We rent handling equipment to furniture and panel plants, and our units change site several times a year.
We need a six-axis industrial robot arm on its own floor pedestal, with a vacuum gripper, to move flat panels from roller conveyors to racks.

1. Load: 50 kg at the tool flange, gripper included, with its centre of mass up to 200 mm ahead of the flange and 50 mm off the flange's axis. Panels weigh up to 35 kg and measure from 0.9 × 0.3 m to 1.6 × 0.8 m.
2. Working space: pick at 0.8 m above the floor and set down at up to 1.6 m, with the wrist 1.2 to 1.8 m from the robot's upright axis.
3. Stations may stand on every side, with no blind sector.
4. A quarter turn with full load takes 1.2 s at most. Positions repeat within ±0.5 mm.
5. A held panel stays held if power or air fails.
6. Sawdust and splashing water (IP54), 5 to 40 °C.
7. Motor and position-sensor wiring on the arm must be safe from knocks and straps.
8. If one of the three large axes overruns under full motor torque, something mechanical stops it. Damage stays in parts that a fitter can change on site.
9. Any motor or set of cables can be changed on site without parting the arm's joints.
10. Complete unit: 1,000 kg at most, on a floor area within 1.2 × 1.2 m, fixed to a 200 mm concrete slab.
11. It must fit tools with an ISO 9409-1-80-6-M8 interface. Our cabinets hold the controller and servo drives (400 V, three-phase) and connect through two size 16B hood plugs. Air comes at 6 bar in an 8 mm hose.
12. We need 1,000 units a year. The maker casts and machines metal, but can't heat-treat aluminium castings or finish gear teeth after hardening.

# The design

## What the panel asks of each joint

I place axis 2 150 mm ahead of axis 1 and 1,390 mm above the floor. The lower arm is 870 mm long, and the wrist centre lies 1,080 mm from axis 3, so the wrist reaches 150 + 870 + 1,080 = 2,100 mm.

The flange is 165 mm from axis 5. The load's lever there is therefore √(365² + 50²) = 368 mm, and its moment 50 × 9.81 × 0.368 = 181 N m. Link masses are estimates until castings are weighed.

| Axis | Needed, N m | Drive rated / peak, N m |
|---|---|---|
| 1 | 2,440 to accelerate: about 560 kg m² × 4.36 rad/s² | 1,960 / 4,900 |
| 2 | about 2,550 at 1.8 m reach; 2,800 fully stretched | 2,876 / 6,903 |
| 3 | about 1,010, forearm level | 1,225 / 2,962 |
| 4 | 181 plus the wrist's own weight | 225 / 540 |
| 5 | 181 plus the wrist's own weight | 210 / 504 |
| 6 | 50 × 9.81 × 0.05 = 25, plus acceleration | 149 / 358 |

Each drive figure is motor torque × ratio × efficiency, capped by the reducer's rating. For the peak, the drives' current limit allows 2.4 times the motor's rated torque. For axis 2 that is 24 × 141 × 0.85 = 2,876 N m.

## Keeping weight off the shoulder

| Choice | Alternative | Why it loses |
|---|---|---|
| Axis 2 carries the arm unaided | Counterweight | Balancing half of 2,800 N m at 0.5 m takes 285 kg; 841 + 285 = 1,126 kg, over the limit |
| Wrist motors behind the elbow | Motors at the wrist | Moving 3 × 3.9 kg out by 1.08 m adds 124 N m and takes axis 2 past its continuous rating |
| Motor 1 beside its axis, with a gear pair | Solid-shaft motor on the axis | It blocks the way of the cables |

The motors behind the elbow need two concentric shafts through the forearm, and bevel gears in the wrist. This couples the wrist axes, so the controller must turn motor 5 with axis 4, and motor 6 with axes 4 and 5.

The outer shaft is a 19.05 mm tube with a ground stub pressed into each end.

The forearm tapers from 104 to 78 mm outside with a 9 mm wall. Bending stress is then about 12 MPa near both ends under the static load. Reducer 4's bearings carry the forearm: about 780 N m static against their 2,150 N m.

## Where gear play goes

The gear pair of axis 1 sits before its 35:1 reducer. Its 0.25 mm of play at a 130 mm radius becomes 0.25 / 130 / 35 × 2,100 = 0.12 mm at the wrist. After the reducer it would be 4 mm.

Axes 1 to 5 have cycloidal reducers. Axis 6 has a strain wave unit, 138 mm across, in the wrist's nose.

## Wires through turning joints

Cables looped outside the joints would be the first thing a strap catches. They run inside instead:

- **Axis 1:** a steel sleeve with acetal liners. Between clamps below and above it, 1,100 mm of free harness takes up the 180° each way.
- **Axes 2 and 3:** hollow motors and reducers, each with a fixed steel tube of 30 mm bore. A lip seal on the tube keeps the grease away from the wires.
- **Lower arm:** the base and arm harnesses meet in plugs behind a hatch, so each can be changed alone.

The two vacuum hoses stay outside, because the drive shafts fill the centre of axis 4. They have a loop for each wrist axis and count as wearing parts.

## Stops that take the damage

A fixed stop can't allow a full turn plus overtravel. On axis 1 a dog on the turret therefore tips a rocker on the base through 22° before the rocker meets its buffer. Uncapped, motor 1 gives 2.4 × 24 × 130 × 0.8 = 5,990 N m, so the dog's force is 5,990 / 0.218 = 27 kN.

On axis 2 the arm meets one of two 30 mm pins at a 215 mm radius: 6,903 / 0.215 = 32 kN. At a 36 mm lever this gives 441 MPa, so the pins are hardened and tempered 42CrMo4, which yields at 750 in this size.

The elbow housing is aluminium, so its pin is soft S355. The drive's 2,962 / 0.148 = 20 kN at a 40 mm lever gives 302 MPa, under a yield of about 345. A harder blow bends the pin, which one screw holds. All buffers are polyurethane sleeves, and all three stops act 3° past the working range.

## Holding the panel

Twelve 75 mm cups form two circuits that alternate along the frame. At −0.6 bar, six cups hold π/4 × 75² × 0.06 × 6 = 1,590 N, over four times the weight of a 35 kg panel. The cups cover 815 × 251 mm, within the smallest panel. The swing at 1.8 m adds 14.6 m/s² sideways: at friction 0.5 and twofold safety that takes 2 × 35 × (9.81 + 14.6 / 0.5) = 2,731 N. Twelve 62 mm cups would hold only 2,174, but these hold 3,181. The middle ones stand 88 mm from centre to centre, so 13 mm stay free between them. A friction test on dusty panels sets the final size.

Supply valves are open without current, and non-return valves shut without air. Each vacuum switch closes only when all six of its cups seal.

## Materials and processes at 1,000 a year

| Pieces | Material | Process and what it asks |
|---|---|---|
| Pedestal | S235 | Cut plate, welded; seat ground afterwards |
| Base, turret, lower arm, wrist housing, tilting body | Ductile iron | Sand cast, milled; 1.2° draft, 3 mm stock on faces |
| Elbow housing, forearm | A356 | Sand cast, sent out for T6, then machined |
| Motor covers, hood, connector box, gear cover | A356 | Sand cast; rims and screw seats faced |
| Spur gears | 16MnCr5 | Hobbed and case-hardened; flanks honed by a contractor |
| Rear stub of the outer shaft | 16MnCr5 | Turned; case-hardened where needles and seal run, then ground |
| Front stub, harness tubes, bearing cartridges | C45 | Turned; working seats ground where needed |
| Caps, hatch, brackets | DC01 | Laser-cut; brackets bent once |
| Vacuum frame | 6061-T6 | Laser-cut plates, turned adapter and posts |
| Cover gaskets | NBR | Cut from 1 mm sheet, squeezed by a fifth |

In one outline, iron is about 2.4 times as stiff as aluminium. I accept its weight in the lower arm for that.

Motors with brakes and absolute encoders, reducers, bevel gears, bearings, seals, cups and valves are bought.

## Building and servicing it

1. Build axis 1 upside down on the turret, turn it over and bolt it to the pedestal.
2. Fit reducer 2, motor 2, the lower arm and its tube. Draw in the base harness, then fit motor 1.
3. Build the elbow on a bench and bolt it to the arm.
4. Join reducer 4, forearm, wrist and shafts on a bench, and slide them into the elbow as one. The wrist motors follow from behind.
5. Press in the elbow's tube, draw in the arm harness, fit the connector box and the covers, grease, then fit the vacuum frame.

Every motor comes out under its own cover or the hood. Motors 2 and 3 draw off over their tubes once the harness is out. Their brakes go with them, so the arm must first rest on a hard stop, pressed there by its own weight:

- **Motor 2:** axis 1 first turns the arm clear of the connector box and its plugs, which it would strike. The lower arm then hangs forward, 143° from upright, with the forearm level and pointing outward. This puts less than 2,800 N m on a pin sized for 6,903.
- **Motor 3:** the lower arm stands upright, with the forearm folded down, 158° from straight.

A service mode in the controller creeps the axis over the last 3° and opens its brake, so that the weight settles on the stop. The drives then stay off. If the motor can't take the arm there, a hoist and sling hold it instead.

The wrist motors take their brakes with them too. Before one comes out, the forearm must be level and the empty gripper hang straight down, so that it can't swing.

## Check against the brief

| Need | Verdict |
|---|---|
| 1. 50 kg; 35 kg panels | Drives of axes 1 to 3 and 6 suffice on estimated masses; those of axes 4 and 5 leave 225 − 181 = 44 and 210 − 181 = 29 N m for the wrist's own weight, which is still to be summed; tilting loads on the reducers' bearings, other than axis 4's, to be confirmed. The gripper and its valves take 11 kg, leaving at least 39, as the valves ride on the elbow. A 35 kg panel hangs 216 mm ahead of the flange, a little beyond the stated centre, but the whole load is then under 50 kg and its moment under 181 N m |
| 2. Working space | Met: the farthest wrist point is 1.75 m from axis 2, which reaches 1.95 |
| 3. No blind sector | Met by the joint: ±180°. Missed over the plugs on the base: a 1.6 m panel held lengthwise at pick height clears them only with the wrist at about 1.35 m or more. The connector box must move down to the pedestal's side, with a longer base harness |
| 4. Quarter turn; ±0.5 mm | Torque and speed suffice on estimated masses; the cups' grip in the swing suffices at friction 0.5, with 3,181 N against 2,731; it and repeatability to be tested |
| 5. Panel held on failure | Met in the valve logic; holding time to be tested. The brakes drop in mid-swing if power fails: their jolt must be worked out against the cups' 3,181 N |
| 6. IP54; 5 to 40 °C | To be tested; the temperature limits of motors, grease and valves are to be confirmed by their suppliers |
| 7. Protected wiring | Met: motor and position-sensor wiring all runs inside the arm |
| 8. Overrun | Met for motor torque, at the drives' current limit, by the pins of axes 2 and 3. Gravity on top of it takes axis 2's to 441 × (6,903 + 2,800) / 6,903 = 620 MPa, under yield, and axis 3's to 302 × (2,962 + 1,010) / 2,962 = 405: it bends, but holds up to 1.7 × 345 = 587. Stresses in axis 1's rocker and studs, and full-speed impacts (½ × 560 × 3.14² = 2,760 J on axis 1), must be calculated, then tested |
| 9. Service on site | Met in the layout, with axes 2 and 3 resting on their stops while their motors are out; to be tried by a fitter |
| 10. Mass, floor, slab | Mass and floor met: 841 kg estimated, 1.08 m square. Slab thickness met: anchors 150 mm deep in 22 mm holes need 150 + 2 × 22 = 194 mm of concrete, where 170 mm deep ones would need 214. Their hold at this depth is to be checked with their supplier. Each change of site takes eight new ones; how to sling the arm from the four M16 eyes in its foot is still open, and needs a lifting plan |
| 11. Interfaces | Met: six M8 on an 80 mm circle, 50 mm pilot; two 16B sockets; union for 8 mm hose |
| 12. Volume and maker's limits | Processes suit 1,000 a year; T6 and gear honing go out; not costed |

Weak spots:

- Fully stretched, axis 2 has only 3% of continuous torque in hand, so the castings must be weighed before release.
- The harnesses twist inside tubes that the motors warm to an estimated 95 °C, so their life needs a test.
- The outside hoses bend tightly when axes 4 and 6 make a full turn. Their smallest radius there is to be worked out, and the loops lengthened if the hose can't take it.

The model that follows doesn't have the connector box on the pedestal's side yet. The opening there and the harness's way down to it are still to be worked out, and hold up the release. So do the cups' friction test, the brakes' jolt, the stops' remaining sums and tests, the anchors' check, the lifting plan and the fitter's trial, as people could be hurt.

design.py (build123d, millimetres) builds the pieces and their assembly, and ends with product, the parts list, where each made piece names the folder of its shop programs. Its other words: bodies: what moves as one, the first standing still; joins: how the copies of a body hold; joints: a tree, each at 0 in the pose drawn; stops: copies that meet at the end of a range; couples: gears, screws, belts and cables; followers: pushed along until they touch; order: each copy with the way it comes from, and how far; show: about six seconds of the product at work; stands: false if it is held, hung or bolted down; mounted: what a wall, door or bench holds; pushed: stays until it is moved on; yearly: how many are made in a year; spec: the ratings, loads, sizes and flows of such a product; drives: what moves each axis; tools: tool points with their payload; harnesses: wires and cables with their ends, holds and runs, cut to length. Part 1 of 5:

FILE: design.py
import math
from bisect import bisect
from functools import cache
from itertools import accumulate
from typing import NamedTuple

from build123d import *


# ---------------------------------------------------------------- axes and pose
PEDESTAL_H = 710
SHOULDER_X, SHOULDER_Z = 150, 680
ARM_L = 870
ELBOW_Z, FOREARM_L = 160, 1068  # 1080 from axis 3 to the wrist centre
FLANGE_L = 165
CELL_TURN, BASE_TURN = -26, -135  # pedestal and base, seen from the arm's plane
ARM_LEAN, FOREARM_DIP = 25, 23
TURN_RANGE, LEAN_RANGE, BEND_RANGE, TILT_RANGE = 180, (-105, 140), (-135, 155), 145
OVERTRAVEL = 3  # from the end of a range to its hard stop
SQUARE_BEND = 90 - math.degrees(math.atan2(ELBOW_Z, FOREARM_L))  # axis 3 with the forearm square to the lower arm
SHOULDER, FOREARM_AXIS = (SHOULDER_X, SHOULDER_Z), (0, ELBOW_Z)

# ---------------------------------------------------------------- shop sizes
DRAFT, STOCK = 1.2, 3
PLAY, WIDE_PLAY, TIGHT = 0.04, 0.1, 0.03  # off or on the shaft: in a pilot, a wide milled pilot, a press fit
GRIP = 0.01  # off a bearing seat (M7) or a keyseat (P9)
DRIVE_FIT = 0.04  # on a ground shank that is driven into a reamed hole
COVER_WALL, COVER_FLANGE, SEAT_SKIN, LID_T, BRACKET_T = 5, 8, 1.5, 2.28, 3.04
PITCH = {3: 0.5, 4: 0.7, 5: 0.8, 6: 1, 8: 1.25, 10: 1.5, 12: 1.75, 16: 2, 20: 2.5}
CLEARANCE = {3: 3.4, 4: 4.5, 5: 5.5, 6: 6.6, 8: 9, 10: 11, 12: 13.5, 16: 18, 20: 22}
HEAD = {3: (5.5, 2.5), 4: (7, 3), 5: (8.5, 4), 6: (10, 5), 8: (13, 6), 10: (16, 8), 12: (18, 10), 16: (24, 14)}  # ISO 4762: head, key
COUNTERBORE = {4: 8, 5: 10, 6: 11, 8: 15, 10: 18, 12: 20, 16: 34}
HARD_WASHER, SEALING_WASHER = (6.4, 12, 1.6), (4.5, 7, 1)
PLUG_M, PLUG_L, FINE_PITCH, BLANKING_PLUG = 12, 8, 1.5, (7.2, 7)
PLUG_COLLAR, PLUG_KEY = (17, 4), (6, 5)  # a grease plug's collar with its sealing ring; every screw plug's hexagon socket: across flats, deep
AIR_M, AIR_SHANK = 16, 22  # a push-in bulkhead union for hose 8 is M16x1
GAUGE_D, GAUGE_DEPTH = 4, 6  # a reamed hole on each side of every joint takes the pins of the mastering gauge
GASKET_T, GASKET_GAP = 1, 0.8  # free and fitted
CORNER_CORD, CORNER_LEAD = 1.5, 2  # an O-ring at the root of a spigot, and the chamfer that squeezes it by a fifth


# ---------------------------------------------------------------- places
def sin(angle):
    return math.sin(math.radians(angle))


def cos(angle):
    return math.cos(math.radians(angle))


def tan(angle):
    return math.tan(math.radians(angle))


def sign(side):
    return 1 if side[0] == "+" else -1


def opposite(side):
    return ("-" if sign(side) > 0 else "+") + side[1]


def spot(side, level, u=0, v=0):
    """The point at that level on the side's axis; u and v are the other two coordinates, in the order x, y, z."""
    point = [u, v]
    point.insert("XYZ".index(side[1]), level)
    return Vector(*point)


def way(side):
    return spot(side, sign(side))


def on(side, level=0, u=0, v=0):
    """A place whose z axis points to that side."""
    return Plane(spot(side, level, u, v), (0, 1, 0) if side[1] == "X" else (1, 0, 0), way(side)).location


def polar(radius, angle, centre=(0, 0)):
    return (centre[0] + radius * cos(angle), centre[1] + radius * sin(angle))


def ring(count, pcd, start=None, centre=(0, 0)):
    return tuple(polar(pcd / 2, (180 / count if start is None else start) + 360 * k / count, centre) for k in range(count))


def four(u, v, centre=(0, 0)):
    return tuple((centre[0] + i * u, centre[1] + j * v) for i, j in ((1, 1), (-1, 1), (-1, -1), (1, -1)))


def shifted(points, centre):
    return tuple((u + centre[0], v + centre[1]) for u, v in points)


def oblong(u0, v0, u1, v1, radius=0):
    return ((u0, v0, radius), (u1, v0, radius), (u1, v1, radius), (u0, v1, radius))


def mirrored(corners):
    """Closes half an outline by its mirror image in v."""
    return (*corners, *((c[0], -c[1], *c[2:]) for c in reversed(corners)))


def sector(inner, outer, start, end, centre=(0, 0), corner=6):
    """The outline of a part of a ring, between two angles."""
    half = (end - start) / 2
    arc = lambda r: ((*polar(r, start, centre), corner), (*polar(r / cos(half), start + half, centre), r - (corner + 1) / tan(half)), (*polar(r, end, centre), corner))
    return (*arc(outer), *arc(inner)[::-1])


def half_angle(d, radius):
    """Half the angle that a pin of diameter d takes up at that radius."""
    return math.degrees(math.asin(d / 2 / radius))


# ---------------------------------------------------------------- machined features
class Seat(NamedTuple):
    """A round seat sunk from its level, with a lead-in. cored: the hole that is there before; over: metal above the level."""
    side: str
    level: float
    d: float
    depth: float
    at: tuple = (0, 0)
    cored: float = 0
    lead: float = 1
    over: float = 0


class Land(NamedTuple):
    """A round face, from inner out to d."""
    side: str
    level: float
    d: float
    inner: float = 0
    at: tuple = (0, 0)
    over: float = STOCK


class Flat(NamedTuple):
    """A face within span (u0, v0, u1, v1). rim: only the border of the span has metal."""
    side: str
    level: float
    span: tuple
    over: float = STOCK
    rim: bool = False


class Holes(NamedTuple):
    """Drilled, reamed or tapped holes. spot: (d, height) of the spot face or counterbore above the level.
    gallery: the depth to which the tap drill goes on. place: the frame of holes that lie at a slant."""
    side: str
    level: float
    points: tuple
    d: float
    depth: float
    kind: str = "drill"
    spot: tuple = ()
    fine: float = 0
    gallery: float = 0
    place: Location = Location()

    @property
    def pitch(self):
        return self.fine or PITCH[self.d]

    @property
    def drill(self):
        """Diameter and full depth of the drilled hole."""
        if self.kind == "tap":
            return round(self.d - self.pitch, 1), max(self.depth + 2 * self.pitch, self.gallery)
        return (round(self.d - (0.2 if self.d < 13 else 0.5), 1), self.depth + 1) if self.kind == "ream" else (self.d, self.depth)


class Bolts(NamedTuple):
    """Cap screws, put in from that side through grip into the face at level. washer: bore, outside and thickness of one under each head."""
    side: str
    level: float
    points: tuple
    m: int
    length: int
    grip: float
    washer: tuple = (0, 0, 0)

    @property
    def seat(self):
        return self.level + sign(self.side) * self.grip

    def tapped(self, spot=()):
        return Holes(self.side, self.level, self.points, self.m, math.ceil(self.length - self.grip - self.washer[2] + 1.6 * PITCH[self.m]), "tap", spot)

    def through(self, sunk=0):
        return Holes(self.side, self.seat, self.points, CLEARANCE[self.m], self.grip + 0.5, spot=(COUNTERBORE[self.m], sunk) if sunk else ())


class Scallops(NamedTuple):
    """Screw seats on the back of a flange, cut by a side cutter that reaches round its rim. places: the cutter's centre, and the angle from which it comes."""
    side: str
    level: float
    places: tuple
    d: float = 46
    over: float = SEAT_SKIN


class Turned(NamedTuple):
    """A turned piece along z from start: (diameter, end) for each step outside and in the bore. A bore of 0 is solid."""
    start: float
    outside: tuple
    bore: tuple = ()
    edge: float = 0.5

    @property
    def end(self):
        return self.outside[-1][1]

    def line(self, inside=False):
        """(radius, z) along the outside or the bore, with every edge chamfered. A step's third number is the diameter that it tapers to."""
        steps, out, z0, s = self.bore if inside else self.outside, [], self.start, -1 if inside else 1
        for k, (d, z1, *taper) in enumerate(steps):
            d1 = taper[0] if taper else d
            before = s * (d - steps[k - 1][-1 if len(steps[k - 1]) > 2 else 0]) / 2 if k else math.inf
            after = s * (d1 - steps[k + 1][0]) / 2 if k + 1 < len(steps) else math.inf
            a, b = (min(self.edge, rise) if d and rise > 0 and not taper else 0 for rise in (before, after))
            out += [(d / 2 - s * a, z0), (d / 2, z0 + a), (d1 / 2, z1 - b), (d1 / 2 - s * b, z1)]
            z0 = z1
        return [p for k, p in enumerate(out) if not k or math.dist(p, out[k - 1]) > 1e-6] or [(0, self.start), (0, self.end)]


class Teeth(NamedTuple):
    module: float
    count: int
    start: float
    end: float

    @property
    def pitch_r(self):
        return self.module * self.count / 2

    @property
    def tip_d(self):
        return self.module * (self.count + 2)


class Key(NamedTuple):
    """A DIN 6885 key in a shaft of diameter d; its middle lies at z."""
    d: float
    width: float
    height: float
    sunk: float
    length: float
    z: float

    @property
    def hub_r(self):
        return self.d / 2 - self.sunk + self.height + 0.3


class Reducer(NamedTuple):
    """A bought reducer. Its output face is z = 0; depths are measured back from it."""
    name: str
    ratio: int
    grams: int
    length: float
    out_d: float
    case_d: float
    flange_d: float
    case_from: float
    flange: tuple
    case_holes: tuple
    case_m: int
    out_holes: tuple
    out_m: int
    input_d: float
    hollow: float
    seal: tuple
    face_ring: tuple
    torque: tuple  # N m: rated, and while speeding up
    tail: tuple = (0, 0)  # diameter and length of a narrower end of the case, behind its length


class Motor(NamedTuple):
    """A bought servo motor. Its flange face is z = 0 and its shaft points up."""
    name: str
    rated: float
    peak: float
    grams: int
    square: float
    corner_d: float
    pcd: float
    m: int
    flange_t: float
    pilot: float
    lengths: tuple  # to the end of the stator, the brake and the encoder
    shaft_l: float
    key: Key = None  # none on a hollow shaft, which ends in a flange
    end_m: int = 0

    @property
    def journal(self):
        return self.key.d + 5 if self.key else HOLLOW_JOURNAL

    @property
    def core_d(self):
        return (0.5 if self.key else 0.62) * self.square

    @property
    def holes(self):
        return ring(4, self.pcd)


# ---------------------------------------------------------------- motors and reducers
MAIN_MOTOR = Motor("AC servo motor 5 kW at 2000 rpm, 400 V 16.5 A, briefly to 4500 rpm, 180 flange, oil seal, with 24 V brake and absolute encoder", 24, 72, 24000, 180, 226, 200, 12, 18, 114.3, (150, 200, 245), 79, Key(35, 10, 8, 5, 56, 47), 12)
SHOULDER_MOTOR = Motor("hollow-shaft AC servo motor 5 kW at 2000 rpm, 400 V 16.5 A, briefly to 4500 rpm, 180 flange, bore 38, oil seal, with 24 V brake and absolute ring encoder", 24, 72, 24000, 180, 226, 200, 12, 18, 114.3, (128, 170, 188), 13)
ELBOW_MOTOR = Motor("hollow-shaft AC servo motor 2.5 kW at 2000 rpm, 400 V 8.6 A, briefly to 4500 rpm, 130 flange, bore 38, oil seal, with 24 V brake and absolute ring encoder", 12, 36, 11500, 130, 164, 145, 8, 12, 110, (140, 186, 204), 13)
WRIST_MOTOR = Motor("AC servo motor 1 kW at 3000 rpm, 400 V 3.2 A, briefly to 6000 rpm, 80 flange, oil seal, with 24 V brake and absolute encoder", 3.2, 11, 3900, 80, 104, 90, 6, 8, 70, (112, 152, 182), 40, Key(19, 6, 6, 3.5, 25, 24), 6)
SHAFT_COLLAR, PILOT_H, SOCKET_H = 6, 3, 14
REDUCERS = {
    1: Reducer("hollow cycloidal reducer size 200C, 35:1, with main bearings", 35, 46000, 105, 260, 310, 347, 10, (45, 70), ring(16, 329), 10, ring(12, 200), 12, 110, 76, (290, 14), (160, 3), (1960, 4900)),
    2: Reducer("cycloidal reducer size 380, 141:1, with main bearings and a hollow input gear, bore 38", 141, 42000, 125, 215, 255, 295, 12, (43, 68), ring(16, 276), 10, ring(12, 170), 12, 48, 50, (240, 12), (130, 3), (3720, 9310)),
    3: Reducer("cycloidal reducer size 125, 121:1, with main bearings and a hollow input gear, bore 38", 121, 13900, 80, 150, 186, 221, 10, (26, 46), ring(16, 204), 8, ring(12, 116), 10, 48, 50, (170, 10), (85, 3), (1225, 3060)),
    4: Reducer("hollow cycloidal reducer size 35, 41:1, with main bearings for a tilting moment of 2150 N m", 41, 9000, 70, 130, 160, 189, 6, (13, 33), ring(16, 175), 6, ring(12, 94), 8, 62, 30, (145, 7), (68, 2), (600, 1500)),
    5: Reducer("cycloidal reducer size 42N, 41:1, with main bearings", 41, 6300, 62, 104, 133, 159, 5, (34, 48), ring(12, 146), 6, mirrored([polar(41, a) for a in range(45, 180, 30)]), 8, 24, 0, (120, 7), (95, 1.5), (410, 1030)),
    6: Reducer("high-torque strain wave reducer size 32, 80:1, wrist unit 138 x 62 with output bearings", 80, 3200, 31, 90, 113, 138, 4, (9, 21), (*four(*polar(62.5, 15)), *four(*polar(62.5, 45))), 6, ring(12, 64, 15), 6, 24, 0, (100, 5), (52, 1.5), (153, 395), (88, 16)),
}
R1, R2, R3, R4, R5, R6 = REDUCERS.values()
CASE_RING_CORD, CASE_RING_BACK, SQUEEZE = 2, 7, 0.2
# The harness crosses axes 2 and 3 along them, in a tube that is fast in the lower arm and reaches through reducer and motor
HOLLOW_MOTORS = {R2: SHOULDER_MOTOR, R3: ELBOW_MOTOR}
HOLLOW_BORE, HOLLOW_JOURNAL, SHAFT_FLANGE, SHAFT_PILOT = 38, 50, 74, (52, 3)
INPUT_BOLTS = Bolts("+Z", SHOULDER_MOTOR.shaft_l, ring(6, 62), 5, 12, 6)
LOOM_D, LOOM_BORE, LOOM_SEAL, LOOM_SEAT, LOOM_CORE, LOOM_COLLAR = 21, 30.15, (35, 45, 7), 37, 30, (40, 3)  # the seal lies in the input gear and runs on the tube
LOOM_LEAD, LOOM_TRACK = (32, 4), 20  # the tube's lead-in for the lip to DIN 3760: diameter at the tip, length; the width of its hardened track
LOOM_CLAMPS = {SHOULDER_MOTOR: ("Shoulder clamp", 163, 15), ELBOW_MOTOR: ("Elbow clamp", 168, 22)}  # in the motor's eye thread: how far behind the flange, and how high
GREASE_RECESS = 4  # in the output faces of reducers 1 to 3
BEARINGS = {"6901": (12, 24, 6), "6000": (10, 26, 8), "6804": (20, 32, 7), "6813": (65, 85, 10), "R6": (9.525, 22.225, 7.14)}

# ---------------------------------------------------------------- hard stops of axes 1 to 3
# A cast dog meets a pin head-on, through a polyurethane sleeve. Sleeve and pin are changed after a crash
STOP_D, STUD_D, STUD_SUNK, STUD_H = 30, 25, 34, 20
PIN_SLEEVE, STUD_SLEEVE = (STOP_D - 0.4, 50, 40), (STOP_D - 0.4, 44, 19)  # bore, outside, length
STOP_STUD = Turned(-STUD_SUNK, ((STUD_D + DRIVE_FIT, 0), (STOP_D, STUD_H)), edge=1)

# ---------------------------------------------------------------- pedestal
FLOOR_HALF, FLOOR_CORNER, FLOOR_T, FLOOR_OPENING = 540, 80, 19.05, 380
TOP_HALF, TOP_CORNER, TOP_T = (340, 320), 70, 25.4
SEAT_T, SEAT_STOCK = 6, 6.35  # the pad under the foot, ground flat after welding
GLIDE_R = 170  # a smooth floor for the harness's coil lies in the pad
SIDE_FOOT, SIDE_HEAD, SIDE_T = 465, 262, 6.35  # half widths, inside
SIDE_RISE = PEDESTAL_H - SEAT_T - TOP_T - FLOOR_T
SIDE_L = math.hypot(SIDE_RISE, SIDE_FOOT - SIDE_HEAD) - SIDE_T * (SIDE_FOOT - SIDE_HEAD) / SIDE_RISE
SIDE_SLOPE = math.degrees(math.atan2(SIDE_RISE, SIDE_FOOT - SIDE_HEAD))
ANCHORS = (*four(430, 508), *four(508, 430))

# ---------------------------------------------------------------- base (z = 0 at the foot, +x its front)
FOOT_X, FOOT_Y, FOOT_T = 208, 268, 30
FOOT_SIDE = ((FOOT_X, FOOT_Y, 30), (90, FOOT_Y, 30), (55, 222, 40), (-55, 222, 40), (-90, FOOT_Y, 30), (-FOOT_X, FOOT_Y, 30))
FOOT = mirrored(((FOOT_X - 24, 70, 60), (FOOT_X, 120, 40), *FOOT_SIDE))
BASE_R, BASE_H, BASE_WALL, DECK_UNDER, DECK_Z, PILOT_DEPTH = 200, 275, 13, 182, 210, 5
PORT_X, PORT_HALF, PORT_TOP, PORT_WINDOW = -212, 150, 198, (-100, 36, 100, 168)
FOOT_BOLTS = Bolts("+Z", 0, (*four(176, 238), *four(176, 178)), 16, 60, FOOT_T + 1)
FOOT_DOWELS, FOOT_EYES = four(186, 208), four(98, 240)  # four DIN 580 M16 eyes lift the whole arm
DUST_SEAL, DRAIN_D, DRAIN_ANGLES = (R1.flange_d, 367, 10), 10, (70, -70)  # the trough round reducer 1 is shut above, and drains to the outside
R1_OUT = Bolts("-Z", DECK_Z, R1.out_holes, R1.out_m, 45, DECK_Z - DECK_UNDER)
SLEEVE_D = 70
SLEEVE = Turned(DECK_UNDER, ((SLEEVE_D + 2 * TIGHT, DECK_Z - 6), (75, DECK_Z), (SLEEVE_D, 394)), ((63.5, 394),), 1)
LINER = Turned(-3, ((68, 0), (SLEEVE.bore[0][0] + 0.1, 105)), ((56, 105),), 1.2)  # one from each end of the sleeve
BASE_BRACKET_BOLTS = Bolts("-Z", 30, ((-12, 160), (12, 160)), 6, 12, BRACKET_T)
COIL_R, TRUNK_D = 115, 25  # the harness is clamped this far off axis 1, and winds in to the sleeve in a free coil
# Axis 1 turns a full circle, so the turret's dog first swings a rocker aside, until its window meets the lower stud
ROCKER_Z, ROCKER_TAIL, ROCKER_TIP, ROCKER_HALF, ROCKER_SWING, ROCKER_T, STOP_PAD_HALF = 168, 80, 124, 15, 22, 19.05, 34
ROCKER_STUDS = ((0, ROCKER_Z), (0, ROCKER_Z - ROCKER_TAIL))
BOX_END, BOX_Z, BOX_WALL, PLATE_T = -412, (10, 194), 13, 4.76
PLATE_X = BOX_END - GASKET_GAP
BOX_BOLTS = Bolts("-X", PORT_X, four(116, 52, (0, 102)), 8, 20, 8)
PLATE_BOLTS = Bolts("-X", BOX_END, (*four(143.5, 55, (0, 102)), *four(60, 85.5, (0, 102))), 5, 16, PLATE_T + GASKET_GAP)
INLETS, AIR_INLET, EARTH_STUD = ((100, 122), (42, 122)), (100, 46), (42, 46)  # y, z on the connector plate
INLET_CUT, INLET_HOLES, LUG_T, LOCK_WASHER = (35, 82), (16, 51.5), 1, (5.3, 10, 0.6)  # heavy-duty housing, size 16B
BASE_EARTH = Bolts("-X", PORT_X, ((110, 102),), 5, 20, BOX_BOLTS.grip + LUG_T + LOCK_WASHER[2])
EARTH_BAR_AT, EARTH_BAR_SIZE, EARTH_BAR_HOLES = (-28, 34), (88, 9, 12), ((-38, 0), (38, 0))
EARTH_BAR_BOLTS = Bolts("+X", PLATE_X, shifted(EARTH_BAR_HOLES, EARTH_BAR_AT), 4, 16, EARTH_BAR_SIZE[2])
BOARD_AT, BOARD_SIZE, BOARD_HOLES, BOARD_T, STANDOFF_L, CELL_AT = (-62, 102), (110, 110), four(50, 50), 1.6, 12, (0, -40)

# ---------------------------------------------------------------- turret (z = 0 at the foot, +x toward the tool)
TURRET_Z = DECK_Z + R1.flange[1]
CENTRE_TEETH, PINION_1_TEETH = Teeth(2.5, 104, 0, 22), Teeth(2.5, 28, 56, 80)
CENTRE_GEAR_Z, MOTOR_1_Z, GEAR_ROOF = 321, 400, 372
MOTOR_1 = (-CENTRE_TEETH.pitch_r - PINION_1_TEETH.pitch_r, 0)
CENTRE_GEAR = Turned(0, ((CENTRE_TEETH.tip_d, 22),), ((R1.input_d, 3), (R1.hollow, 13), (220, 22)))
CENTRE_BOLTS = Bolts("+Z", 3, ring(6, 93), 6, 20, 10)
PINION_1 = Turned(SHAFT_COLLAR, ((56, PINION_1_TEETH.start), (PINION_1_TEETH.tip_d, PINION_1_TEETH.end)), ((MAIN_MOTOR.key.d, PINION_1_TEETH.end),))
TUB_X, TUB_HALF, TUB_Z, COVER_1_HALF = (-312, -58), 150, 490, 130
COVER_1_TOP, COVER_1_FALL = 800, 7  # the roof's height over the rear wall, and its slope toward the shoulder
COVER_1_FACETS = {"side": (706, 24), "rear": (752, 38), "front": (735, 35)}  # where each starts, and how far it leans in
COVER_1_BOLTS = Bolts("+Z", TUB_Z, four(60, 140, (-185, 0)), 6, 20, COVER_FLANGE)
BARREL_R, BARREL_Y, BARREL_MOUTH, MOTOR_2_Y, COVER_2_END = 168, (-135, 95), 240, 10, -248
BARREL = ((143, BARREL_Y[0] - STOCK), (163, -85, 200), (BARREL_R, 0), (BARREL_R - 4, BARREL_Y[1] + STOCK))
COLUMN = ((340, -120, 150, -128, 128, 2.4, 0), (400, -105, 192, -126, 122, 2.8, 0), (450, -72, 250, -122, 100, 3.2, 0), (495, -48, 278, -120, 91, 3.6, 0), (570, -24, 288, -118, 90, 3.6, 0), (660, 4, 292, -112, 88, 3.6, 0))
TUB = ((296, -225, -60, -70, 70, 2.5, 0), (330, -258, -45, -104, 104, 3.5, 0), (385, -290, -35, -132, 132, 5, 0), (440, -304, -32, -140, 140, 6, 0), (472, TUB_X[0], -30, -TUB_HALF, TUB_HALF, 7, 0), (500, TUB_X[0], -30, -TUB_HALF, TUB_HALF, 7, 0))
TURRET_WALL = 12
COVER_2_ANGLES, COVER_2_HUMP = tuple(a + 90 * k for k in range(4) for a in (18, 72)), (25, 128)  # the hump leads the harness round the motor's end
COVER_2_BOLTS = Bolts("-Y", BARREL_Y[0], tuple(polar(131, a, SHOULDER) for a in COVER_2_ANGLES), 6, 20, COVER_FLANGE)
R1_CASE = Bolts("-Z", TURRET_Z, R1.case_holes, R1.case_m, 40, R1.flange[1] - R1.flange[0])
R2_CASE = Bolts("+Y", BARREL_Y[1], shifted(R2.case_holes, SHOULDER), R2.case_m, 40, R2.flange[1] - R2.flange[0])
MOTOR_1_BOLTS = Bolts("+Z", MOTOR_1_Z, shifted(MAIN_MOTOR.holes, MOTOR_1), MAIN_MOTOR.m, 30, MAIN_MOTOR.flange_t)
MOTOR_2_BOLTS = Bolts("-Y", MOTOR_2_Y, shifted(SHOULDER_MOTOR.holes, SHOULDER), SHOULDER_MOTOR.m, 30, SHOULDER_MOTOR.flange_t)
SHOULDER_DOG, SHOULDER_STOP_R, STOP_Y = (47, 107), 215, 110  # from and to, round the lower arm's hub; the pins' circle; the face of their bosses
SHOULDER_STOP_GAP = OVERTRAVEL + half_angle(PIN_SLEEVE[1], SHOULDER_STOP_R)
STOP_PINS = tuple(polar(SHOULDER_STOP_R, a, SHOULDER) for a in (SHOULDER_DOG[0] - LEAN_RANGE[1] - SHOULDER_STOP_GAP, SHOULDER_DOG[1] - LEAN_RANGE[0] + SHOULDER_STOP_GAP))
STOP_L, STOP_SUNK, STOP_BOSS = 110, 66, 56
STOP_BOLTS = Bolts("+Y", STOP_Y - STOP_SUNK, STOP_PINS, 8, 110, 100)
STOP_PIN = Turned(0, ((STOP_D - PLAY, STOP_L),), ((CLEARANCE[8], STOP_BOLTS.grip), (COUNTERBORE[8], STOP_L)), 1)
TURRET_DOG_X, TURRET_DOG_Z, TURRET_DOG_HALF = (-232, -199), 258, 9  # its flanks lie flat on the swung rocker
INLET_SLANT, EYE_SLANT = (Pos(SHOULDER_X, 0, SHOULDER_Z) * Rot(0, angle, 0) for angle in (32, -30))  # round the barrel, from its top
TURRET_BRACKET_BOLTS = Bolts("+Z", MOTOR_1_Z, mirrored(((-150, 102), (-95, 102))), 6, 12, BRACKET_T)
FINGER_OFF, FINGER_HALF, HOLDER_H, CLAMP_Z = 12, 9, 22, (66, 422)  # the harness is clamped at a finger below and above the sleeve
TURRET_BRACKET_X = FINGER_OFF - HOLDER_H  # the upper clamp stands on axis 1

# ---------------------------------------------------------------- lower arm (origin on axis 2, +z toward axis 3)
ARM_PARTING, ARM_OUTER, ARM_WALL = 222, 278, 9
R2_Y = BARREL_Y[1] + R2.flange[1]
R3_SEAT_Y, MOTOR_3_Y = 92, 32
R3_Y = R3_SEAT_Y + R3.flange[1]
ARM = tuple((*row, (3.4, 4), ARM_PARTING) for row in (
    (10, -150, 150, 164, 268), (60, -147, 160, 162, 270), (130, -134, 173, 160, 272), (235, -105, 197, 157, 272), (283, -88, 207, 146, 272), (308, -46, 211, 141, 272), (375, -20, 219, 138, 272),
    (480, -4, 222, 137, 270), (600, 0, 214, 137, 268), (700, -20, 202, 137, 266), (780, -66, 178, 138, 264), (840, -98, 142, 140, 262), (890, -106, 104, 142, 260)))
ARM_HOLLOW = tuple((z - ARM_WALL * (k in (4, 5)), *row) for k, (z, *row) in enumerate(ARM))  # it steps in a wall earlier, under the shoulder at the arm's back
CRESCENT_R, CRESCENT_Y = (196, 268), 135  # the arc on the root, whose ends are the dogs of axis 2
ARM_SCOOP = ((126, ((62, 262, 10), (300, 212), (300, 478))), (198, ((196, 300, 10), (300, 282), (300, 402))))  # a wedge out of the front edge
HUBS = ((0, 164, 138, R2_Y + 27), (ARM_L, 122, 98, R3_Y + 24))  # z, radius, pocket radius, pocket floor
SKIRT_Y = BARREL_Y[1] + 5
R2_OUT = Bolts("+Y", R2_Y, R2.out_holes, R2.out_m, 45, HUBS[0][3] - R2_Y)
R3_OUT = Bolts("+Y", R3_Y, shifted(R3.out_holes, (0, ARM_L)), R3.out_m, 40, HUBS[1][3] - R3_Y)
CAP_BOLTS = tuple(Bolts("+Y", ARM_OUTER, ring(6, 2 * pocket + 22, 0, (0, z)), 5, 10, LID_T + GASKET_GAP) for z, _, pocket, _ in HUBS)
LOOM_TIPS, LOOM_TRACKS = zip(*((face - m.lengths[2] + 5.5, face + m.shaft_l) for face, m in zip((MOTOR_2_Y, MOTOR_3_Y), HOLLOW_MOTORS.values())))  # each tube's tip, and the middle of its seal track
LOOM_TUBES = tuple(Turned(tip, ((LOOM_LEAD[0], tip + LOOM_LEAD[1], LOOM_SEAL[0]), (LOOM_SEAL[0], seat), (LOOM_SEAT + 2 * TIGHT, floor), (LOOM_COLLAR[0], floor + LOOM_COLLAR[1])), ((LOOM_BORE, floor + LOOM_COLLAR[1]),))
                   for tip, seat, (*_, floor) in zip(LOOM_TIPS, (R2_Y, R3_Y), HUBS))
HATCH_AT, HATCH_HALF, HATCH_Y = (95, 450), (66, 55), 135
HATCH_BOLTS = Bolts("-Y", HATCH_Y, four(57, 46, HATCH_AT), 4, 10, LID_T + GASKET_GAP)
CORE_PLUG_AT, CORE_PLUG_Y, CORE_PLUG_D, CORE_HOLE_D = (28, 230), 139, 50, 25
# Base and arm harness are plugged together behind the hatch, each tied to a post that is cast across the hollow; the earth lug stands in the opening
PAIRS_AT, TIE_POST_D, TIE_POSTS = (104, 190), 10, ((120, HATCH_AT[1] - 125), (120, HATCH_AT[1] + 125))
EARTH_LUG = (64, 434)
ARM_EARTH = Bolts("-Y", HATCH_Y + 11, (EARTH_LUG,), 5, 10, LUG_T + LOCK_WASHER[2])
ELBOW_STOP_R, ELBOW_STOP_ANGLE, ELBOW_STOP_TIP = 148, 20, 132  # the pin on the elbow housing
ELBOW_DOG_R, ELBOW_DOG_Y = (112, 154), 119
ELBOW_STOP_GAP = OVERTRAVEL + half_angle(STUD_SLEEVE[1], ELBOW_STOP_R)
ELBOW_DOG = (ELBOW_STOP_ANGLE + SQUARE_BEND - BEND_RANGE[0] + ELBOW_STOP_GAP, ELBOW_STOP_ANGLE + SQUARE_BEND - BEND_RANGE[1] - ELBOW_STOP_GAP + 360)

# ---------------------------------------------------------------- elbow (origin on axis 3, +x along the forearm)
ELBOW_R, ELBOW_HALF, ELBOW_WALL, ELBOW_MOUTH, COVER_3_END = 124, 116, 11, 176, -256
WALL_X, WALL_T, WALL_HALF, WALL_TOP, NOSE_X, NOSE_R = 105, 17, 131, 334, 225, 96
HOOD_END, HOOD_TOP, HOOD_ROUND, RAIL_Z, PANEL_Y = -132, 320, 10, 336, -119
# The drum narrows toward the motor's cover, and flares backward under the hood: y, radius and flare, from the parting to each side
DRUM = (((0, 127, 5), (-45, 124.5, 5), (-85, 118, 5.5), (0.5 - ELBOW_HALF, 109.5, 6)), ((0, 127, 5), (60, 125.5, 4), (ELBOW_HALF, 123, 0)))
# Gear case and hood: x, half width, bottom, top, and the radii of the lower and upper corners
GEAR_CASE = ((WALL_X - 8, WALL_HALF, 62, WALL_TOP, 62, 84), (128, WALL_HALF - 1, 60, WALL_TOP - 1, 70, 85), (160, 121, 58, 326, 86, 88), (190, 110, 58, 315, 92, 88), (216, 100, 60, 297, 92, 88))
GEAR_HOLLOW = ((WALL_X + WALL_T, 122, 78, 322, 66, 84), (160, 119, 78, 322, 80, 88), (192, 106, 78, 311, 88, 88))  # a wall outside the gear room
HOOD = ((WALL_X + STOCK, 117, 0, HOOD_TOP, 50, 70), (-15, 114, 3, 315, 50, 72), (HOOD_END, 107, 6, 304, 50, 74))
HOOD_EDGE, CROWN = 36, 3
# A gusset carries the nose down onto the drum, and runs out into both toward the near side; the corner over it is rounded inside
GUSSET, GUSSET_TIP, GUSSET_Y = ((80, -62), (119, -50, 20), (200, 62, 20), (200, 140), (80, 95)), ((60, 10), (92, 18, 20), (140, 92, 20), (140, 130), (60, 90)), (-92, 88)
ROOM_FILLET, COVE_R = 50, 9.525
# The cover of motor 3 has a lobe over each flat of the motor and a flute at each screw; the long lobe leads the harness round the motor's end.
# Rows: y, reach of the long lobe and of the others, a lobe's half width, the flutes' distance from the axis
LOBE_ANGLE, COVER_3_FLANGE = 157, (115, 108)
COVER_3 = ((STOCK - ELBOW_HALF, 112, 102, 40, 84), (-180, 110, 88, 37, 76), (COVER_3_END + 11, 107, 69, 28, 66))
FLUTES = tuple(LOBE_ANGLE + 45 + 90 * k for k in range(4))
COVE_AT = (WALL_X - COVE_R, ELBOW_R + COVE_R)
# The stop pin of axis 3 is the weak link: it is soft and stands free for 47, so it bears the drive's 20 kN but bends in a crash,
# at 56 kN at most. Its thicker shank then presses the casting with 140 MPa. A screw from the far side holds it, and drives it out
ELBOW_STOP_AT, ELBOW_STOP_Y, ELBOW_STOP_ROOM, ELBOW_SHANK = polar(ELBOW_STOP_R, ELBOW_STOP_ANGLE), 85, 50, (36, 80)
ELBOW_STOP_PIN = Turned(ELBOW_STOP_Y - ELBOW_SHANK[1], ((ELBOW_SHANK[0] - PLAY, ELBOW_STOP_Y - 6), (ELBOW_SHANK[0] - PLAY, ELBOW_STOP_Y, STOP_D), (STOP_D, ELBOW_STOP_TIP)), edge=1)
ELBOW_STOP_BOLT = Bolts("-Y", ELBOW_STOP_PIN.start, (ELBOW_STOP_AT,), 8, 40, 26)
WRIST_MODULE = 1.5
WHEEL_TEETH = {4: Teeth(WRIST_MODULE, 90, 172, 184), 5: Teeth(WRIST_MODULE, 60, 149, 161), 6: Teeth(WRIST_MODULE, 50, 124, 136)}  # along x
PINION_TEETH = {n: Teeth(WRIST_MODULE, count, WHEEL_TEETH[n].start - WALL_X, WHEEL_TEETH[n].end - WALL_X) for n, count in ((4, 42), (5, 30), (6, 40))}
WRIST_MOTORS = {n: polar(WHEEL_TEETH[n].pitch_r + PINION_TEETH[n].pitch_r, angle, FOREARM_AXIS) for n, angle in ((4, 90), (5, 15), (6, 165))}
PINION_HUB, PINION_MIN_L = 34, WRIST_MOTOR.shaft_l + 1
PINIONS = {n: Turned(SHAFT_COLLAR, ((PINION_HUB, t.start), (t.tip_d, t.end), *([(PINION_HUB, PINION_MIN_L)] if t.end < PINION_MIN_L else [])), ((WRIST_MOTOR.key.d, PINION_MIN_L), *([(25, t.end)] if t.end > PINION_MIN_L else []))) for n, t in PINION_TEETH.items()}
INNER_D, STUB_D, STUB_BORE, STUB_SEAT = BEARINGS["R6"][0], BEARINGS["6804"][0], 10.5, 18
# The outer shaft's two ball bearings are tight on it and slide into their seats. The front one is bonded there and locates the shaft; the rear one floats on a wave spring in wheel 4.
# It and a needle bearing in the forearm hub take up the 0.2 that the forearm grows when warm
SLIDING_SEAT, NEEDLE_BEARING, WAVE_SPRING = BEARINGS["6804"][1] + PLAY / 2, (22, 28, 12), (26.5, 31.5, 0.4, 2)  # the spring: bore, outside, strip, fitted height
WHEEL_BEARING_X = WHEEL_TEETH[4].start + 1
WAVE_SPRING_X = WHEEL_BEARING_X + BEARINGS["6804"][2]
LOCKING_D = 19.05  # a keyless bush clamps wheel 6 on the inner shaft without play
LOCKING_BUSH = Turned(WALL_X + WALL_T, ((13, 124), (LOCKING_D + 2 * GRIP, 136), (15, 144.2)), edge=0.3)
WHEELS = {
    4: Turned(172, ((WHEEL_TEETH[4].tip_d, 184), (72, 187)), ((SLIDING_SEAT, WAVE_SPRING_X + WAVE_SPRING[3]), (25, 184), (R4.input_d, 187))),
    5: Turned(149, ((WHEEL_TEETH[5].tip_d, 161), (30, 168), (26, WHEEL_BEARING_X)), ((STUB_SEAT, WHEEL_BEARING_X),)),
    6: Turned(124, ((WHEEL_TEETH[6].tip_d, 136),), ((LOCKING_D, 136),), 0.3),
}
WHEEL_4_BOLTS = Bolts("-Z", 184, ring(6, 49), 5, 20, 12)
R3_CASE = Bolts("+Y", R3_SEAT_Y, R3.case_holes, R3.case_m, 40, R3.flange[1] - R3.flange[0])  # 2.5 d deep in the cast aluminium, like those of reducer 4
R4_CASE = Bolts("+X", NOSE_X, shifted(R4.case_holes, FOREARM_AXIS), R4.case_m, 35, R4.flange[1] - R4.flange[0])
MOTOR_3_BOLTS = Bolts("-Y", MOTOR_3_Y, ring(4, ELBOW_MOTOR.pcd, FLUTES[0]), ELBOW_MOTOR.m, 25, ELBOW_MOTOR.flange_t)
WRIST_MOTOR_BOLTS = {n: Bolts("-X", WALL_X, shifted(WRIST_MOTOR.holes, at), WRIST_MOTOR.m, 16, WRIST_MOTOR.flange_t) for n, at in WRIST_MOTORS.items()}
COVER_3_BOLTS = Bolts("-Y", -ELBOW_HALF, tuple(polar(99, a) for a in FLUTES), 5, 16, COVER_FLANGE)
HOOD_SCREWS = tuple(((s * y, z), 90 - s * lean) for y, z, lean in ((124, 138, 90), (112, 286, 59), (30, 326, 0)) for s in (-1, 1))  # each with the way out to the flange's edge
HOOD_BOLTS = Bolts("-X", WALL_X, tuple(p for p, _ in HOOD_SCREWS), 5, 16, COVER_FLANGE)
USER_SOCKET, USER_AIR = (66, 230), (45, 245)  # x, z on the hood's side; y, z on its back
TOOL_HOSE_D = 8
CLIP_BORE, CLIP_H = 2 * TOOL_HOSE_D, 14
ELBOW_CLIP = Holes("-Y", -ELBOW_HALF - 11, ((160, 152),), 5, 8, "tap")
VALVE_PLATE, VALVE_PLATE_T = (-150, -135, 150, 115), 6.35
VALVE_PLATE_BOLTS = Bolts("+Z", RAIL_Z, four(75, 70, (-10, 0)), 8, 16, VALVE_PLATE_T)

# ---------------------------------------------------------------- forearm (x from axis 3, on axis 4)
R4_X = NOSE_X + R4.flange[1]
FOREARM_X, FOREARM_R, FOREARM_FLANGES, FOREARM_WALL, SPIGOT_L, SPIGOT_D = (318, 812), (52, 39), (70, 54), 9, 6, (110, 66)
COLLAR_D, HUB_FLOOR = NEEDLE_BEARING[0], R4_X + 23
REAR_SEAL, FRONT_SEAL = (COLLAR_D, 32, 7), (COLLAR_D, 28, 4)  # on the outer shaft: they keep the grease of elbow and wrist out of the forearm
HUB = Turned(R4_X - 4, ((2 * FOREARM_FLANGES[0], FOREARM_X[0]),), ((R4.out_d, R4_X), (NEEDLE_BEARING[1] - TIGHT, R4_X + NEEDLE_BEARING[2] + 1), (25, HUB_FLOOR - REAR_SEAL[2]), (REAR_SEAL[1], HUB_FLOOR), (SPIGOT_D[0], FOREARM_X[0] - CORNER_LEAD), (SPIGOT_D[0], FOREARM_X[0], SPIGOT_D[0] + 2 * CORNER_LEAD)), 1)
R4_OUT = Bolts("+Z", R4_X, R4.out_holes, R4.out_m, 35, HUB_FLOOR - R4_X)
FOREARM_PCD = (125, 94)
FOREARM_BOLTS = Bolts("+X", FOREARM_X[0], ring(12, FOREARM_PCD[0]), 6, 30, 14, HARD_WASHER)  # both flanges: 11 kN a screw, 140 MPa under its washer
FOREARM_CLIPS = tuple(Holes("-Y", -radius, ((x, 0),), 5, 8, "tap") for x, radius in ((460, 56), (685, 49.5)))  # blind, in cast bosses
WRIST_BOLTS = Bolts("-X", FOREARM_X[1], ring(12, FOREARM_PCD[1]), 6, 30, 14, HARD_WASHER)
HUB_DOWEL, WRIST_DOWEL = (Holes(side, x, ((pcd / 2, 0),), 5, 8.5, "ream") for side, x, pcd in zip(("-X", "+X"), FOREARM_X, FOREARM_PCD))

# ---------------------------------------------------------------- wrist (origin at the wrist centre), inside
WRIST_ROOT = FOREARM_X[1] - FOREARM_L
WRIST_HALF, WRIST_HUB_R, WAIST, NECK_FILLET, NECK_BORE = 45, 57, 17.5, 12, 24
NECK = ((WRIST_ROOT - 12, -54, 54, -54, 54, 2, 0), (-235, -55, 55, -55, 55, 2.1, 0), (-200, -54, 54, -54, 54, 2.5, 0), (-170, -50, 50, -50, 50, 3, 0), (-138, -44, 44, -43, 43, 3.5, 0), (-105, -44, 44, -32, 32, 4, 0), (-70, -44, 44, -28, 28, 4, 0), (-30, -44, 44, -28, 28, 4, 0))
MITRE_FACE = {36: 8, 24: 6}  # teeth: face width
MITRE_SPAN = {36: (22, 42, 30), 24: (13, 29, 20)}  # teeth: front and back from the apex, hub diameter
# A shim behind each mitre gear, or behind its bearing, sets the mounting distance. It is picked from 0.1 to 0.9, in steps of 0.05, to suit the measured seats
SHIM_T, SHIMS = 0.5, {"Small": (12, 18), "Tilt": (15, 21), "Inner": (9.6, 14), "Outer": (28.5, 31.8)}
SHIMMED = MITRE_SPAN[24][1] + SHIM_T
R5_Y = WRIST_HALF - 3
R5_OUT = Bolts("+Y", R5_Y, R5.out_holes, R5.out_m, 65, R5.length - 9)
CHEEK_Y, CHEEK_GAP, CHEEK_R, CHEEK_END, RING_R = (-72, R5_Y + R5.flange[0]), 47, 53, 122, 80
CHEEK_SEAL = (70, 78, 5)  # on the side cartridge: it keeps the grease of the cheek's gears from the support bearing
SIDE_TEETH, IDLER_TEETH, NOSE_TEETH = (Teeth(WRIST_MODULE, count, 74, 86) for count in (30, 31, 20))  # they lead the drive of axis 6 along the cheek
IDLER_X = SIDE_TEETH.pitch_r + IDLER_TEETH.pitch_r
NOSE_SHAFT_X = IDLER_X + IDLER_TEETH.pitch_r + NOSE_TEETH.pitch_r
R6_X = FLANGE_L - 12
TILT_NOSE = R6_X - R6.flange[1]
R6_PILOT = R6.length - R6.flange[1] + 0.3
CARTRIDGE_D, NOSE_D, NOSE_FLANGE, FRONT_D, FRONT_X = 42, 40, 60, 58, 36
CARTRIDGE_BORE = ((24 - GRIP, SHIMMED + BEARINGS["6901"][2]), (21, 66), (24 - GRIP, 72))
SIDE_CARTRIDGE = Turned(29, ((CARTRIDGE_D - PLAY, WRIST_HALF), (BEARINGS["6813"][0] - PLAY, 57), (CHEEK_SEAL[0], 72)), CARTRIDGE_BORE)  # it slides into the support bearing, and is bonded there
NOSE_CARTRIDGE = Turned(29, ((NOSE_D - PLAY, 69), (NOSE_FLANGE, 72)), CARTRIDGE_BORE)
NOSE_HOLES = ring(3, 51, 0)
NOSE_BOLTS = Bolts("-Y", CHEEK_Y[0] + 3, shifted(NOSE_HOLES, (NOSE_SHAFT_X, 0)), 4, 10, 3)
FRONT_CARTRIDGE = Turned(29, ((FRONT_D - PLAY, FRONT_X), (75, 40), (36, 43)), ((BEARINGS["R6"][1] - GRIP, SHIMMED + BEARINGS["R6"][2]), (18, 39), (0, 43)))
SIDE_BOLTS = Bolts("-Y", -WRIST_HALF, ring(6, 56), 4, 30, 21, SEALING_WASHER)
FRONT_BOLTS = Bolts("+X", FRONT_X, four(*polar(33.5, 70)), 4, 10, 4)
PINION_SHAFT, NOSE_PINION = (Turned(13.5, ((12, 72), (15, t.start), (t.tip_d, t.end))) for t in (SIDE_TEETH, NOSE_TEETH))
SPACER = Turned(CARTRIDGE_BORE[0][1], ((15, 66),), ((12.2, 66),), 0.2)
IDLER = Turned(74, ((IDLER_TEETH.tip_d, 86),), ((22, 76), (26 - GRIP, 86)))  # captive between its bearing and the cheek
IDLER_PIN = Turned(62, ((10 + TIGHT, 72), (13, 76), (10, 83.8)))
MITRE_KEY, TILT_KEY = Key(12, 4, 4, 2.5, 12, 21), Key(15, 5, 5, 3, 14, 10)
FRONT_KEY, REAR_KEY = Key(STUB_D, 6, 4, 2.5, 16, 32), Key(STUB_SEAT, 6, 4, 2.5, 14, 158.5)
TUBE_D, TUBE_WALL, TUBE_X, SOCKET_D, SOCKET_L = 19.05, 2.4, (295, FOREARM_L - 80), 15, 30  # each stub is driven into a reamed socket, which bears 55 N m; the peak is 15
TUBE_SPIGOT = SOCKET_D + DRIVE_FIT
FRONT_SHOULDER = MITRE_SPAN[36][1] + BEARINGS["6804"][2] + SHIM_T
BUSH = (INNER_D + 0.08, 11.94, 9.5)  # one in each stub: they lift the inner shaft's whirling speed from 1200 rpm to well over its 3200
FRONT_END, REAR_END = FOREARM_L - TUBE_X[1] + SOCKET_L, TUBE_X[0] + SOCKET_L
FRONT_STUB = Turned(19, ((STUB_D, 49), (COLLAR_D, 62), (COLLAR_D, 70, TUBE_D), (TUBE_D, FRONT_END - SOCKET_L), (TUBE_SPIGOT, FRONT_END)),
                    ((STUB_BORE, FRONT_END - BUSH[2]), (BUSH[1] - TIGHT, FRONT_END)), 0.3)  # back from the wrist centre
RACEWAY = (R4_X - 2, 285)  # hardened, under the needles and the seal
REAR_STUB = Turned(146, ((STUB_SEAT, WHEEL_BEARING_X), (STUB_D, RACEWAY[0] - 4), (STUB_D, RACEWAY[0], COLLAR_D), (COLLAR_D, RACEWAY[1]), (TUBE_D, TUBE_X[0]), (TUBE_SPIGOT, REAR_END)),
                   ((STUB_BORE, REAR_END - BUSH[2]), (BUSH[1] - TIGHT, REAR_END)), 0.3)
FRONT_GROOVE, REAR_GROOVE, GROOVE_W, CIRCLIP_T = (19, 22), (17, 149), 1.3, 1.2  # DIN 471: diameter, the flank at the gear
INNER_X, CROSS_PIN_X, CROSS_PIN_D = (111, FOREARM_L + 38), FOREARM_L + 25, 3
SHRUNK_BORE = INNER_D - 0.025  # the inner mitre is shrunk on, and so bears 30 N m or more; the peak is 10. Its pin is only a lock
INNER_SHAFT = Turned(0, ((INNER_D, INNER_X[1] - INNER_X[0]),), edge=2)  # its tail is chamfered by more than it sags, and finds both bushes
R5_CASE = Bolts("+Y", CHEEK_Y[1], R5.case_holes, R5.case_m, 40, 29)
R6_CASE = Bolts("+X", TILT_NOSE, R6.case_holes, R6.case_m, 25, R6.flange[1] - R6.flange[0])
REDUCER_COVER = Turned(0, ((2 * RING_R, 21), (134, 25, 118)), ((R5.case_d, 12), (112, 19), (0, 25)), 1)
CHEEK = mirrored(((CHEEK_END, 41, 10), (-CHEEK_R, CHEEK_R + 5, CHEEK_R - 2)))
GEAR_ROOM = mirrored(((116, 15, 10), (97, 37.5, 9), (62, 30.5, 20), (-37, 40, 35)))
GEAR_COVER_H = 25
WRIST_CLIP = Holes("+Z", 53, ((10, CHEEK_Y[0] - 13),), 5, 7, "tap", (12, SEAT_SKIN))  # it parts the hoses' loop over axis 5 from the one round axis 6
GEAR_COVER_BOLTS = Bolts("-Y", CHEEK_Y[0], mirrored(((111, 32), (45, 40), (-26, 37))), 4, 25, 18)
TOOL_PILOT = (50, 6)  # ISO 9409-1-80-6-M8; behind it the same bore centres the flange on reducer 6
TOOL_FLANGE = Turned(0, ((100, 12),), ((TOOL_PILOT[0], 12),))
TOOL_HOLES, TOOL_DOWEL = ring(6, 80, 0), (polar(40, 90),)
R6_OUT = Bolts("+Z", 0, R6.out_holes, R6.out_m, 16, 5.5)

# ---------------------------------------------------------------- vacuum frame (z = 0 at the flange, +z away from it)
ADAPTER_L, GRIP_T, POST_L = 30, 9.53, 112
ADAPTER = Turned(-5, ((TOOL_PILOT[0] - PLAY, 0), (100, ADAPTER_L)), ((32, ADAPTER_L),))
CARRIER_DOWELS = ring(2, 80, 90)
FRAME_Z = ADAPTER_L + GRIP_T + POST_L
CARRIER_HALF, FRAME_HALF = (85, 195), (108, 400)
POSTS = four(68, 175)
POST = Turned(0, ((19.05, POST_L),))
CUPS = tuple((x, y) for x in (-88, 88) for y in (-370, -260, -44, 44, 260, 370))
CUP_D, CUP_DROP, CUP_M, CUP_STEM = 75, 55, 10, 26
MANIFOLDS, MANIFOLD_SIZE = ((0, -175), (0, 175)), (84, 44, 40)
TOOL_BOLTS = Bolts("+Z", 0, TOOL_HOLES, 8, 50, ADAPTER_L + GRIP_T)
MANIFOLD_BOLTS = Bolts("-Z", FRAME_Z, four(35, 175), 4, 16, 8)
VALVES_AT, VALVES_SIZE = (-68, 6), (96, 110, 62)

REGULATOR_AT, SWITCHES_AT = (20, -60), (105, 40)
EQUIPMENT_BOLTS = Bolts("+Z", RAIL_Z + VALVE_PLATE_T, tuple((x + s * u, y + s * v) for (x, y), u, v in ((VALVES_AT, 55, 0), (REGULATOR_AT, 0, 32), (SWITCHES_AT, 0, 58)) for s in (-1, 1)), 5, 12, 6)


# ================================================================ modelling helpers
def rounded_path(corners):
    """For each corner (u, v, radius) of a closed outline: where its arc starts, its middle, where it ends, its centre, and whether it turns left."""
    out = []
    for k, corner in enumerate(corners):
        p, radius = Vector(*corner[:2]), corner[2] if len(corner) > 2 else 0
        a, b = ((Vector(*q[:2]) - p).normalized() for q in (corners[k - 1], corners[(k + 1) % len(corners)]))
        half, inward = a.get_angle(b) / 2, (a + b).normalized() if radius else Vector()
        centre = p + inward * (radius / sin(half))
        points = (p + a * (radius / tan(half)), centre - inward * radius, p + b * (radius / tan(half)), centre)
        out.append((*((q.X, q.Y) for q in points), a.cross(b).Z < 0))
    return out


def outline(corners, side="+Z", level=0):
    """A sketch of lines and corner arcs that faces that side."""
    path, edges = [[spot(side, level, *p) for p in arc[:3]] for arc in rounded_path(corners)], []
    for before, (start, middle, end) in zip([path[-1], *path], path):
        if (start - before[2]).length > 1e-6:
            edges.append(Edge.make_line(before[2], start))
        if (end - start).length > 1e-6:
            edges.append(Edge.make_three_point_arc(start, middle, end))
    face = Face(Wire(edges))
    return face if face.normal_at().dot(way(side)) > 0 else outline(corners[::-1], side, level)


def spun(profile, place=Location()):
    """A body of revolution from (radius, z) corners."""
    with BuildPart() as part:
        revolve(outline(profile, "-Y"), Axis.Z)
    return part.part.moved(place)


def rod(d, side, start, end, at=(0, 0), taper=0):
    """A cylinder between two levels; with a taper it narrows toward the end."""
    return spun(((0, start), (d / 2, start), (d / 2 - abs(end - start) * tan(taper), end), (0, end)), on("+" + side[-1], 0, *at))


def prism(corners, axis, start, end, taper=0, edge=0):
    """An outline drawn from one level to another, with draft and a rounded far edge."""
    side = ("+" if end > start else "-") + axis
    with BuildPart() as part:
        extrude(outline(corners, side, start), abs(end - start), taper=taper)
        if edge:
            fillet(part.faces().sort_by(Axis((0, 0, 0), way(side)))[-1].edges(), edge)
    return part.part


def flowing(axis, rows, edge=0):
    """A smooth solid through outlines (level, corners), with a rounded far edge."""
    side = ("+" if rows[-1][0] > rows[0][0] else "-") + axis
    with BuildPart() as part:
        loft([outline(corners, side, level) for level, corners in rows])
        if edge:
            fillet(part.faces().filter_by(GeomType.PLANE).sort_by(Axis((0, 0, 0), way(side)))[-1].edges(), edge)
    return part.part


def parted(corners, axis, low, high, edge=0, taper=DRAFT):
    """An outline drafted both ways from a parting at level 0."""
    with BuildPart() as part:
        add(prism(corners, axis, 0, low, taper, edge))
        add(prism(corners, axis, 0, high, taper, edge))
    return part.part


def between(axis, low, high, pull, reach=400):
    """All that lies between two levels, drafted both ways from the parting across the pull."""
    third, lean = next(a for a in "XYZ" if a not in (axis, pull)), reach * tan(DRAFT)
    corners = ((low, 0), (low + lean, -reach), (high - lean, -reach), (high, 0), (high - lean, reach), (low + lean, reach))
    return prism(corners if axis < pull else tuple(c[::-1] for c in corners), third, -1200, 1200)


def section(x, y0, y1, z0, z1, n, mid, slope):
    """The outline across X at x: y0 to y1 wide at height mid, z0 to z1 high. n: 2 an ellipse, 6 nearly square. Both halves lean in by slope."""
    y, half, edges = (y0 + y1) / 2, (y1 - y0) / 2, []
    for high, power in zip((z1 - mid, z0 - mid), n):
        lean = min(slope * abs(high), 0.6 * half)
        turns = [k * math.pi / 400 for k in range(401)]
        rise = [abs(math.sin(t)) ** (2 / power) if 0 < k < 400 else 0 for k, t in enumerate(turns)]
        fine = [(y + (half - lean * r) * math.copysign(abs(math.cos(t)) ** (2 / power), math.cos(t)), mid + high * r) for t, r in zip(turns, rise)]
        run = [0, *accumulate(map(math.dist, fine, fine[1:]))]
        spots = [(bisect(run, s := run[-1] * k / 12) - 1, s) for k in range(1, 12)]
        points = [fine[0], *([a + (b - a) * (s - run[i]) / (run[i + 1] - run[i]) for a, b in zip(fine[i], fine[i + 1])] for i, s in spots), fine[-1]]
        ways = [Vector(0, -lean, up * high).normalized() * (run[-1] / 12) for up in (1, -1)]
        edges.append(Edge.make_spline([Vector(x, *p) for p in points], ways, parameters=list(range(13)), scale=False))
    return Wire(edges)


def even(rows, count=20):
    """Rows at even steps, on curves that pass through the given ones and never overshoot them."""
    flat = [(*r[:5], *(r[5] if isinstance(r[5], tuple) else (r[5], r[5])), r[6]) for r in rows]
    steps = [math.hypot(b[0] - a[0], max(abs(v - u) for u, v in zip(a[1:5], b[1:5]))) for a, b in zip(flat, flat[1:])]
    rates = [[(v - u) / h for u, v in zip(a, b)] for a, b, h in zip(flat, flat[1:], steps)]
    slopes = [rates[0], *([2 * p * q / (p + q) if p * q > 0 else 0 for p, q in zip(a, b)] for a, b in zip(rates, rates[1:])), rates[-1]]
    out = []
    for i in range(count):
        s, k = i * sum(steps) / (count - 1), 0
        while k < len(steps) - 1 and s > steps[k]:
            s, k = s - steps[k], k + 1
        t, h = s / steps[k], steps[k]
        r = [(1 + 2 * t) * (1 - t) ** 2 * a + t * (1 - t) ** 2 * h * p + t * t * (3 - 2 * t) * b + t * t * (t - 1) * h * q for a, b, p, q in zip(flat[k], flat[k + 1], slopes[k], slopes[k + 1])]
        out.append((*r[:5], (r[5], r[6]), r[7]))
    return out


@cache
def body(rows, wall=0):
    """A smooth solid along X through rows (x, y0, y1, z0, z1, n, mid); with a wall, the room inside it."""
    rows = even([(r[0], r[1] + wall, r[2] - wall, r[3] + wall, r[4] - wall, *r[5:]) for r in rows], max(20, 3 * len(rows) - 4))
    near = [(rows[max(k - 1, 0)], rows[min(k + 1, len(rows) - 1)]) for k in range(len(rows))]
    steep = [min(math.hypot(1, max(abs(b[1] - a[1]), abs(b[2] - a[2])) / (b[0] - a[0])), 4) for a, b in near]
    return Solid.make_loft([section(*r, tan(2) * s) for r, s in zip(rows, steep)])


@cache
def upright(rows, wall=0):
    """The same along Z, from rows (z, x0, x1, y0, y1, n, parting y)."""
    return body(rows, wall).moved(Plane((0, 0, 0), (0, 0, 1), (0, 1, 0)).location)


def machine(*cuts):
    """Takes seats, faces and holes out of the piece that is being built."""
    for cut in cuts:
        if isinstance(cut, Flat):
            add(prism(oblong(*cut.span), cut.side[1], cut.level, cut.level + sign(cut.side) * (cut.over + 1)), mode=Mode.SUBTRACT)
            continue
        if isinstance(cut, Scallops):
            for centre, _ in cut.places:
                add(rod(cut.d, cut.side, cut.level, cut.level + sign(cut.side) * (cut.over + 1), centre), mode=Mode.SUBTRACT)
            continue
        r = cut.d / 2
        if isinstance(cut, Land):
            profile = ((cut.inner / 2, 0), (r, 0), (r, cut.over + 1), (cut.inner / 2, cut.over + 1))
        elif isinstance(cut, Seat):
            mouth = ((r, -cut.lead), (r + cut.lead, 0)) if cut.lead else ()
            profile = ((0, -cut.depth), (r, -cut.depth), *mouth, (r + cut.lead, cut.over + 0.1), (0, cut.over + 0.1))
        else:
            core, deep = cut.drill
            step = ((core / 2, -cut.depth), (r, -cut.depth)) if core < cut.d else ()
            mouth = ((r, 0), (cut.spot[0] / 2, 0), (cut.spot[0] / 2, cut.spot[1] + 1), (0, cut.spot[1] + 1)) if cut.spot else ((r, 0.1), (0, 0.1))
            profile = ((0, -deep - core / 2 * tan(31) * (core <= 25)), (core / 2, -deep), *step, *mouth)
        tool = spun(profile)
        place, points = (cut.place, cut.points) if isinstance(cut, Holes) else (Location(), [cut.at])
        with Locations(*(place * on(cut.side, cut.level, *p) for p in points)):
            add(tool, mode=Mode.SUBTRACT)


def turn(piece):
    """Revolves a turned piece's profile into the piece that is being built."""
    revolve(outline((*piece.line(), *piece.line(True)[::-1]), "-Y"), Axis.Z)
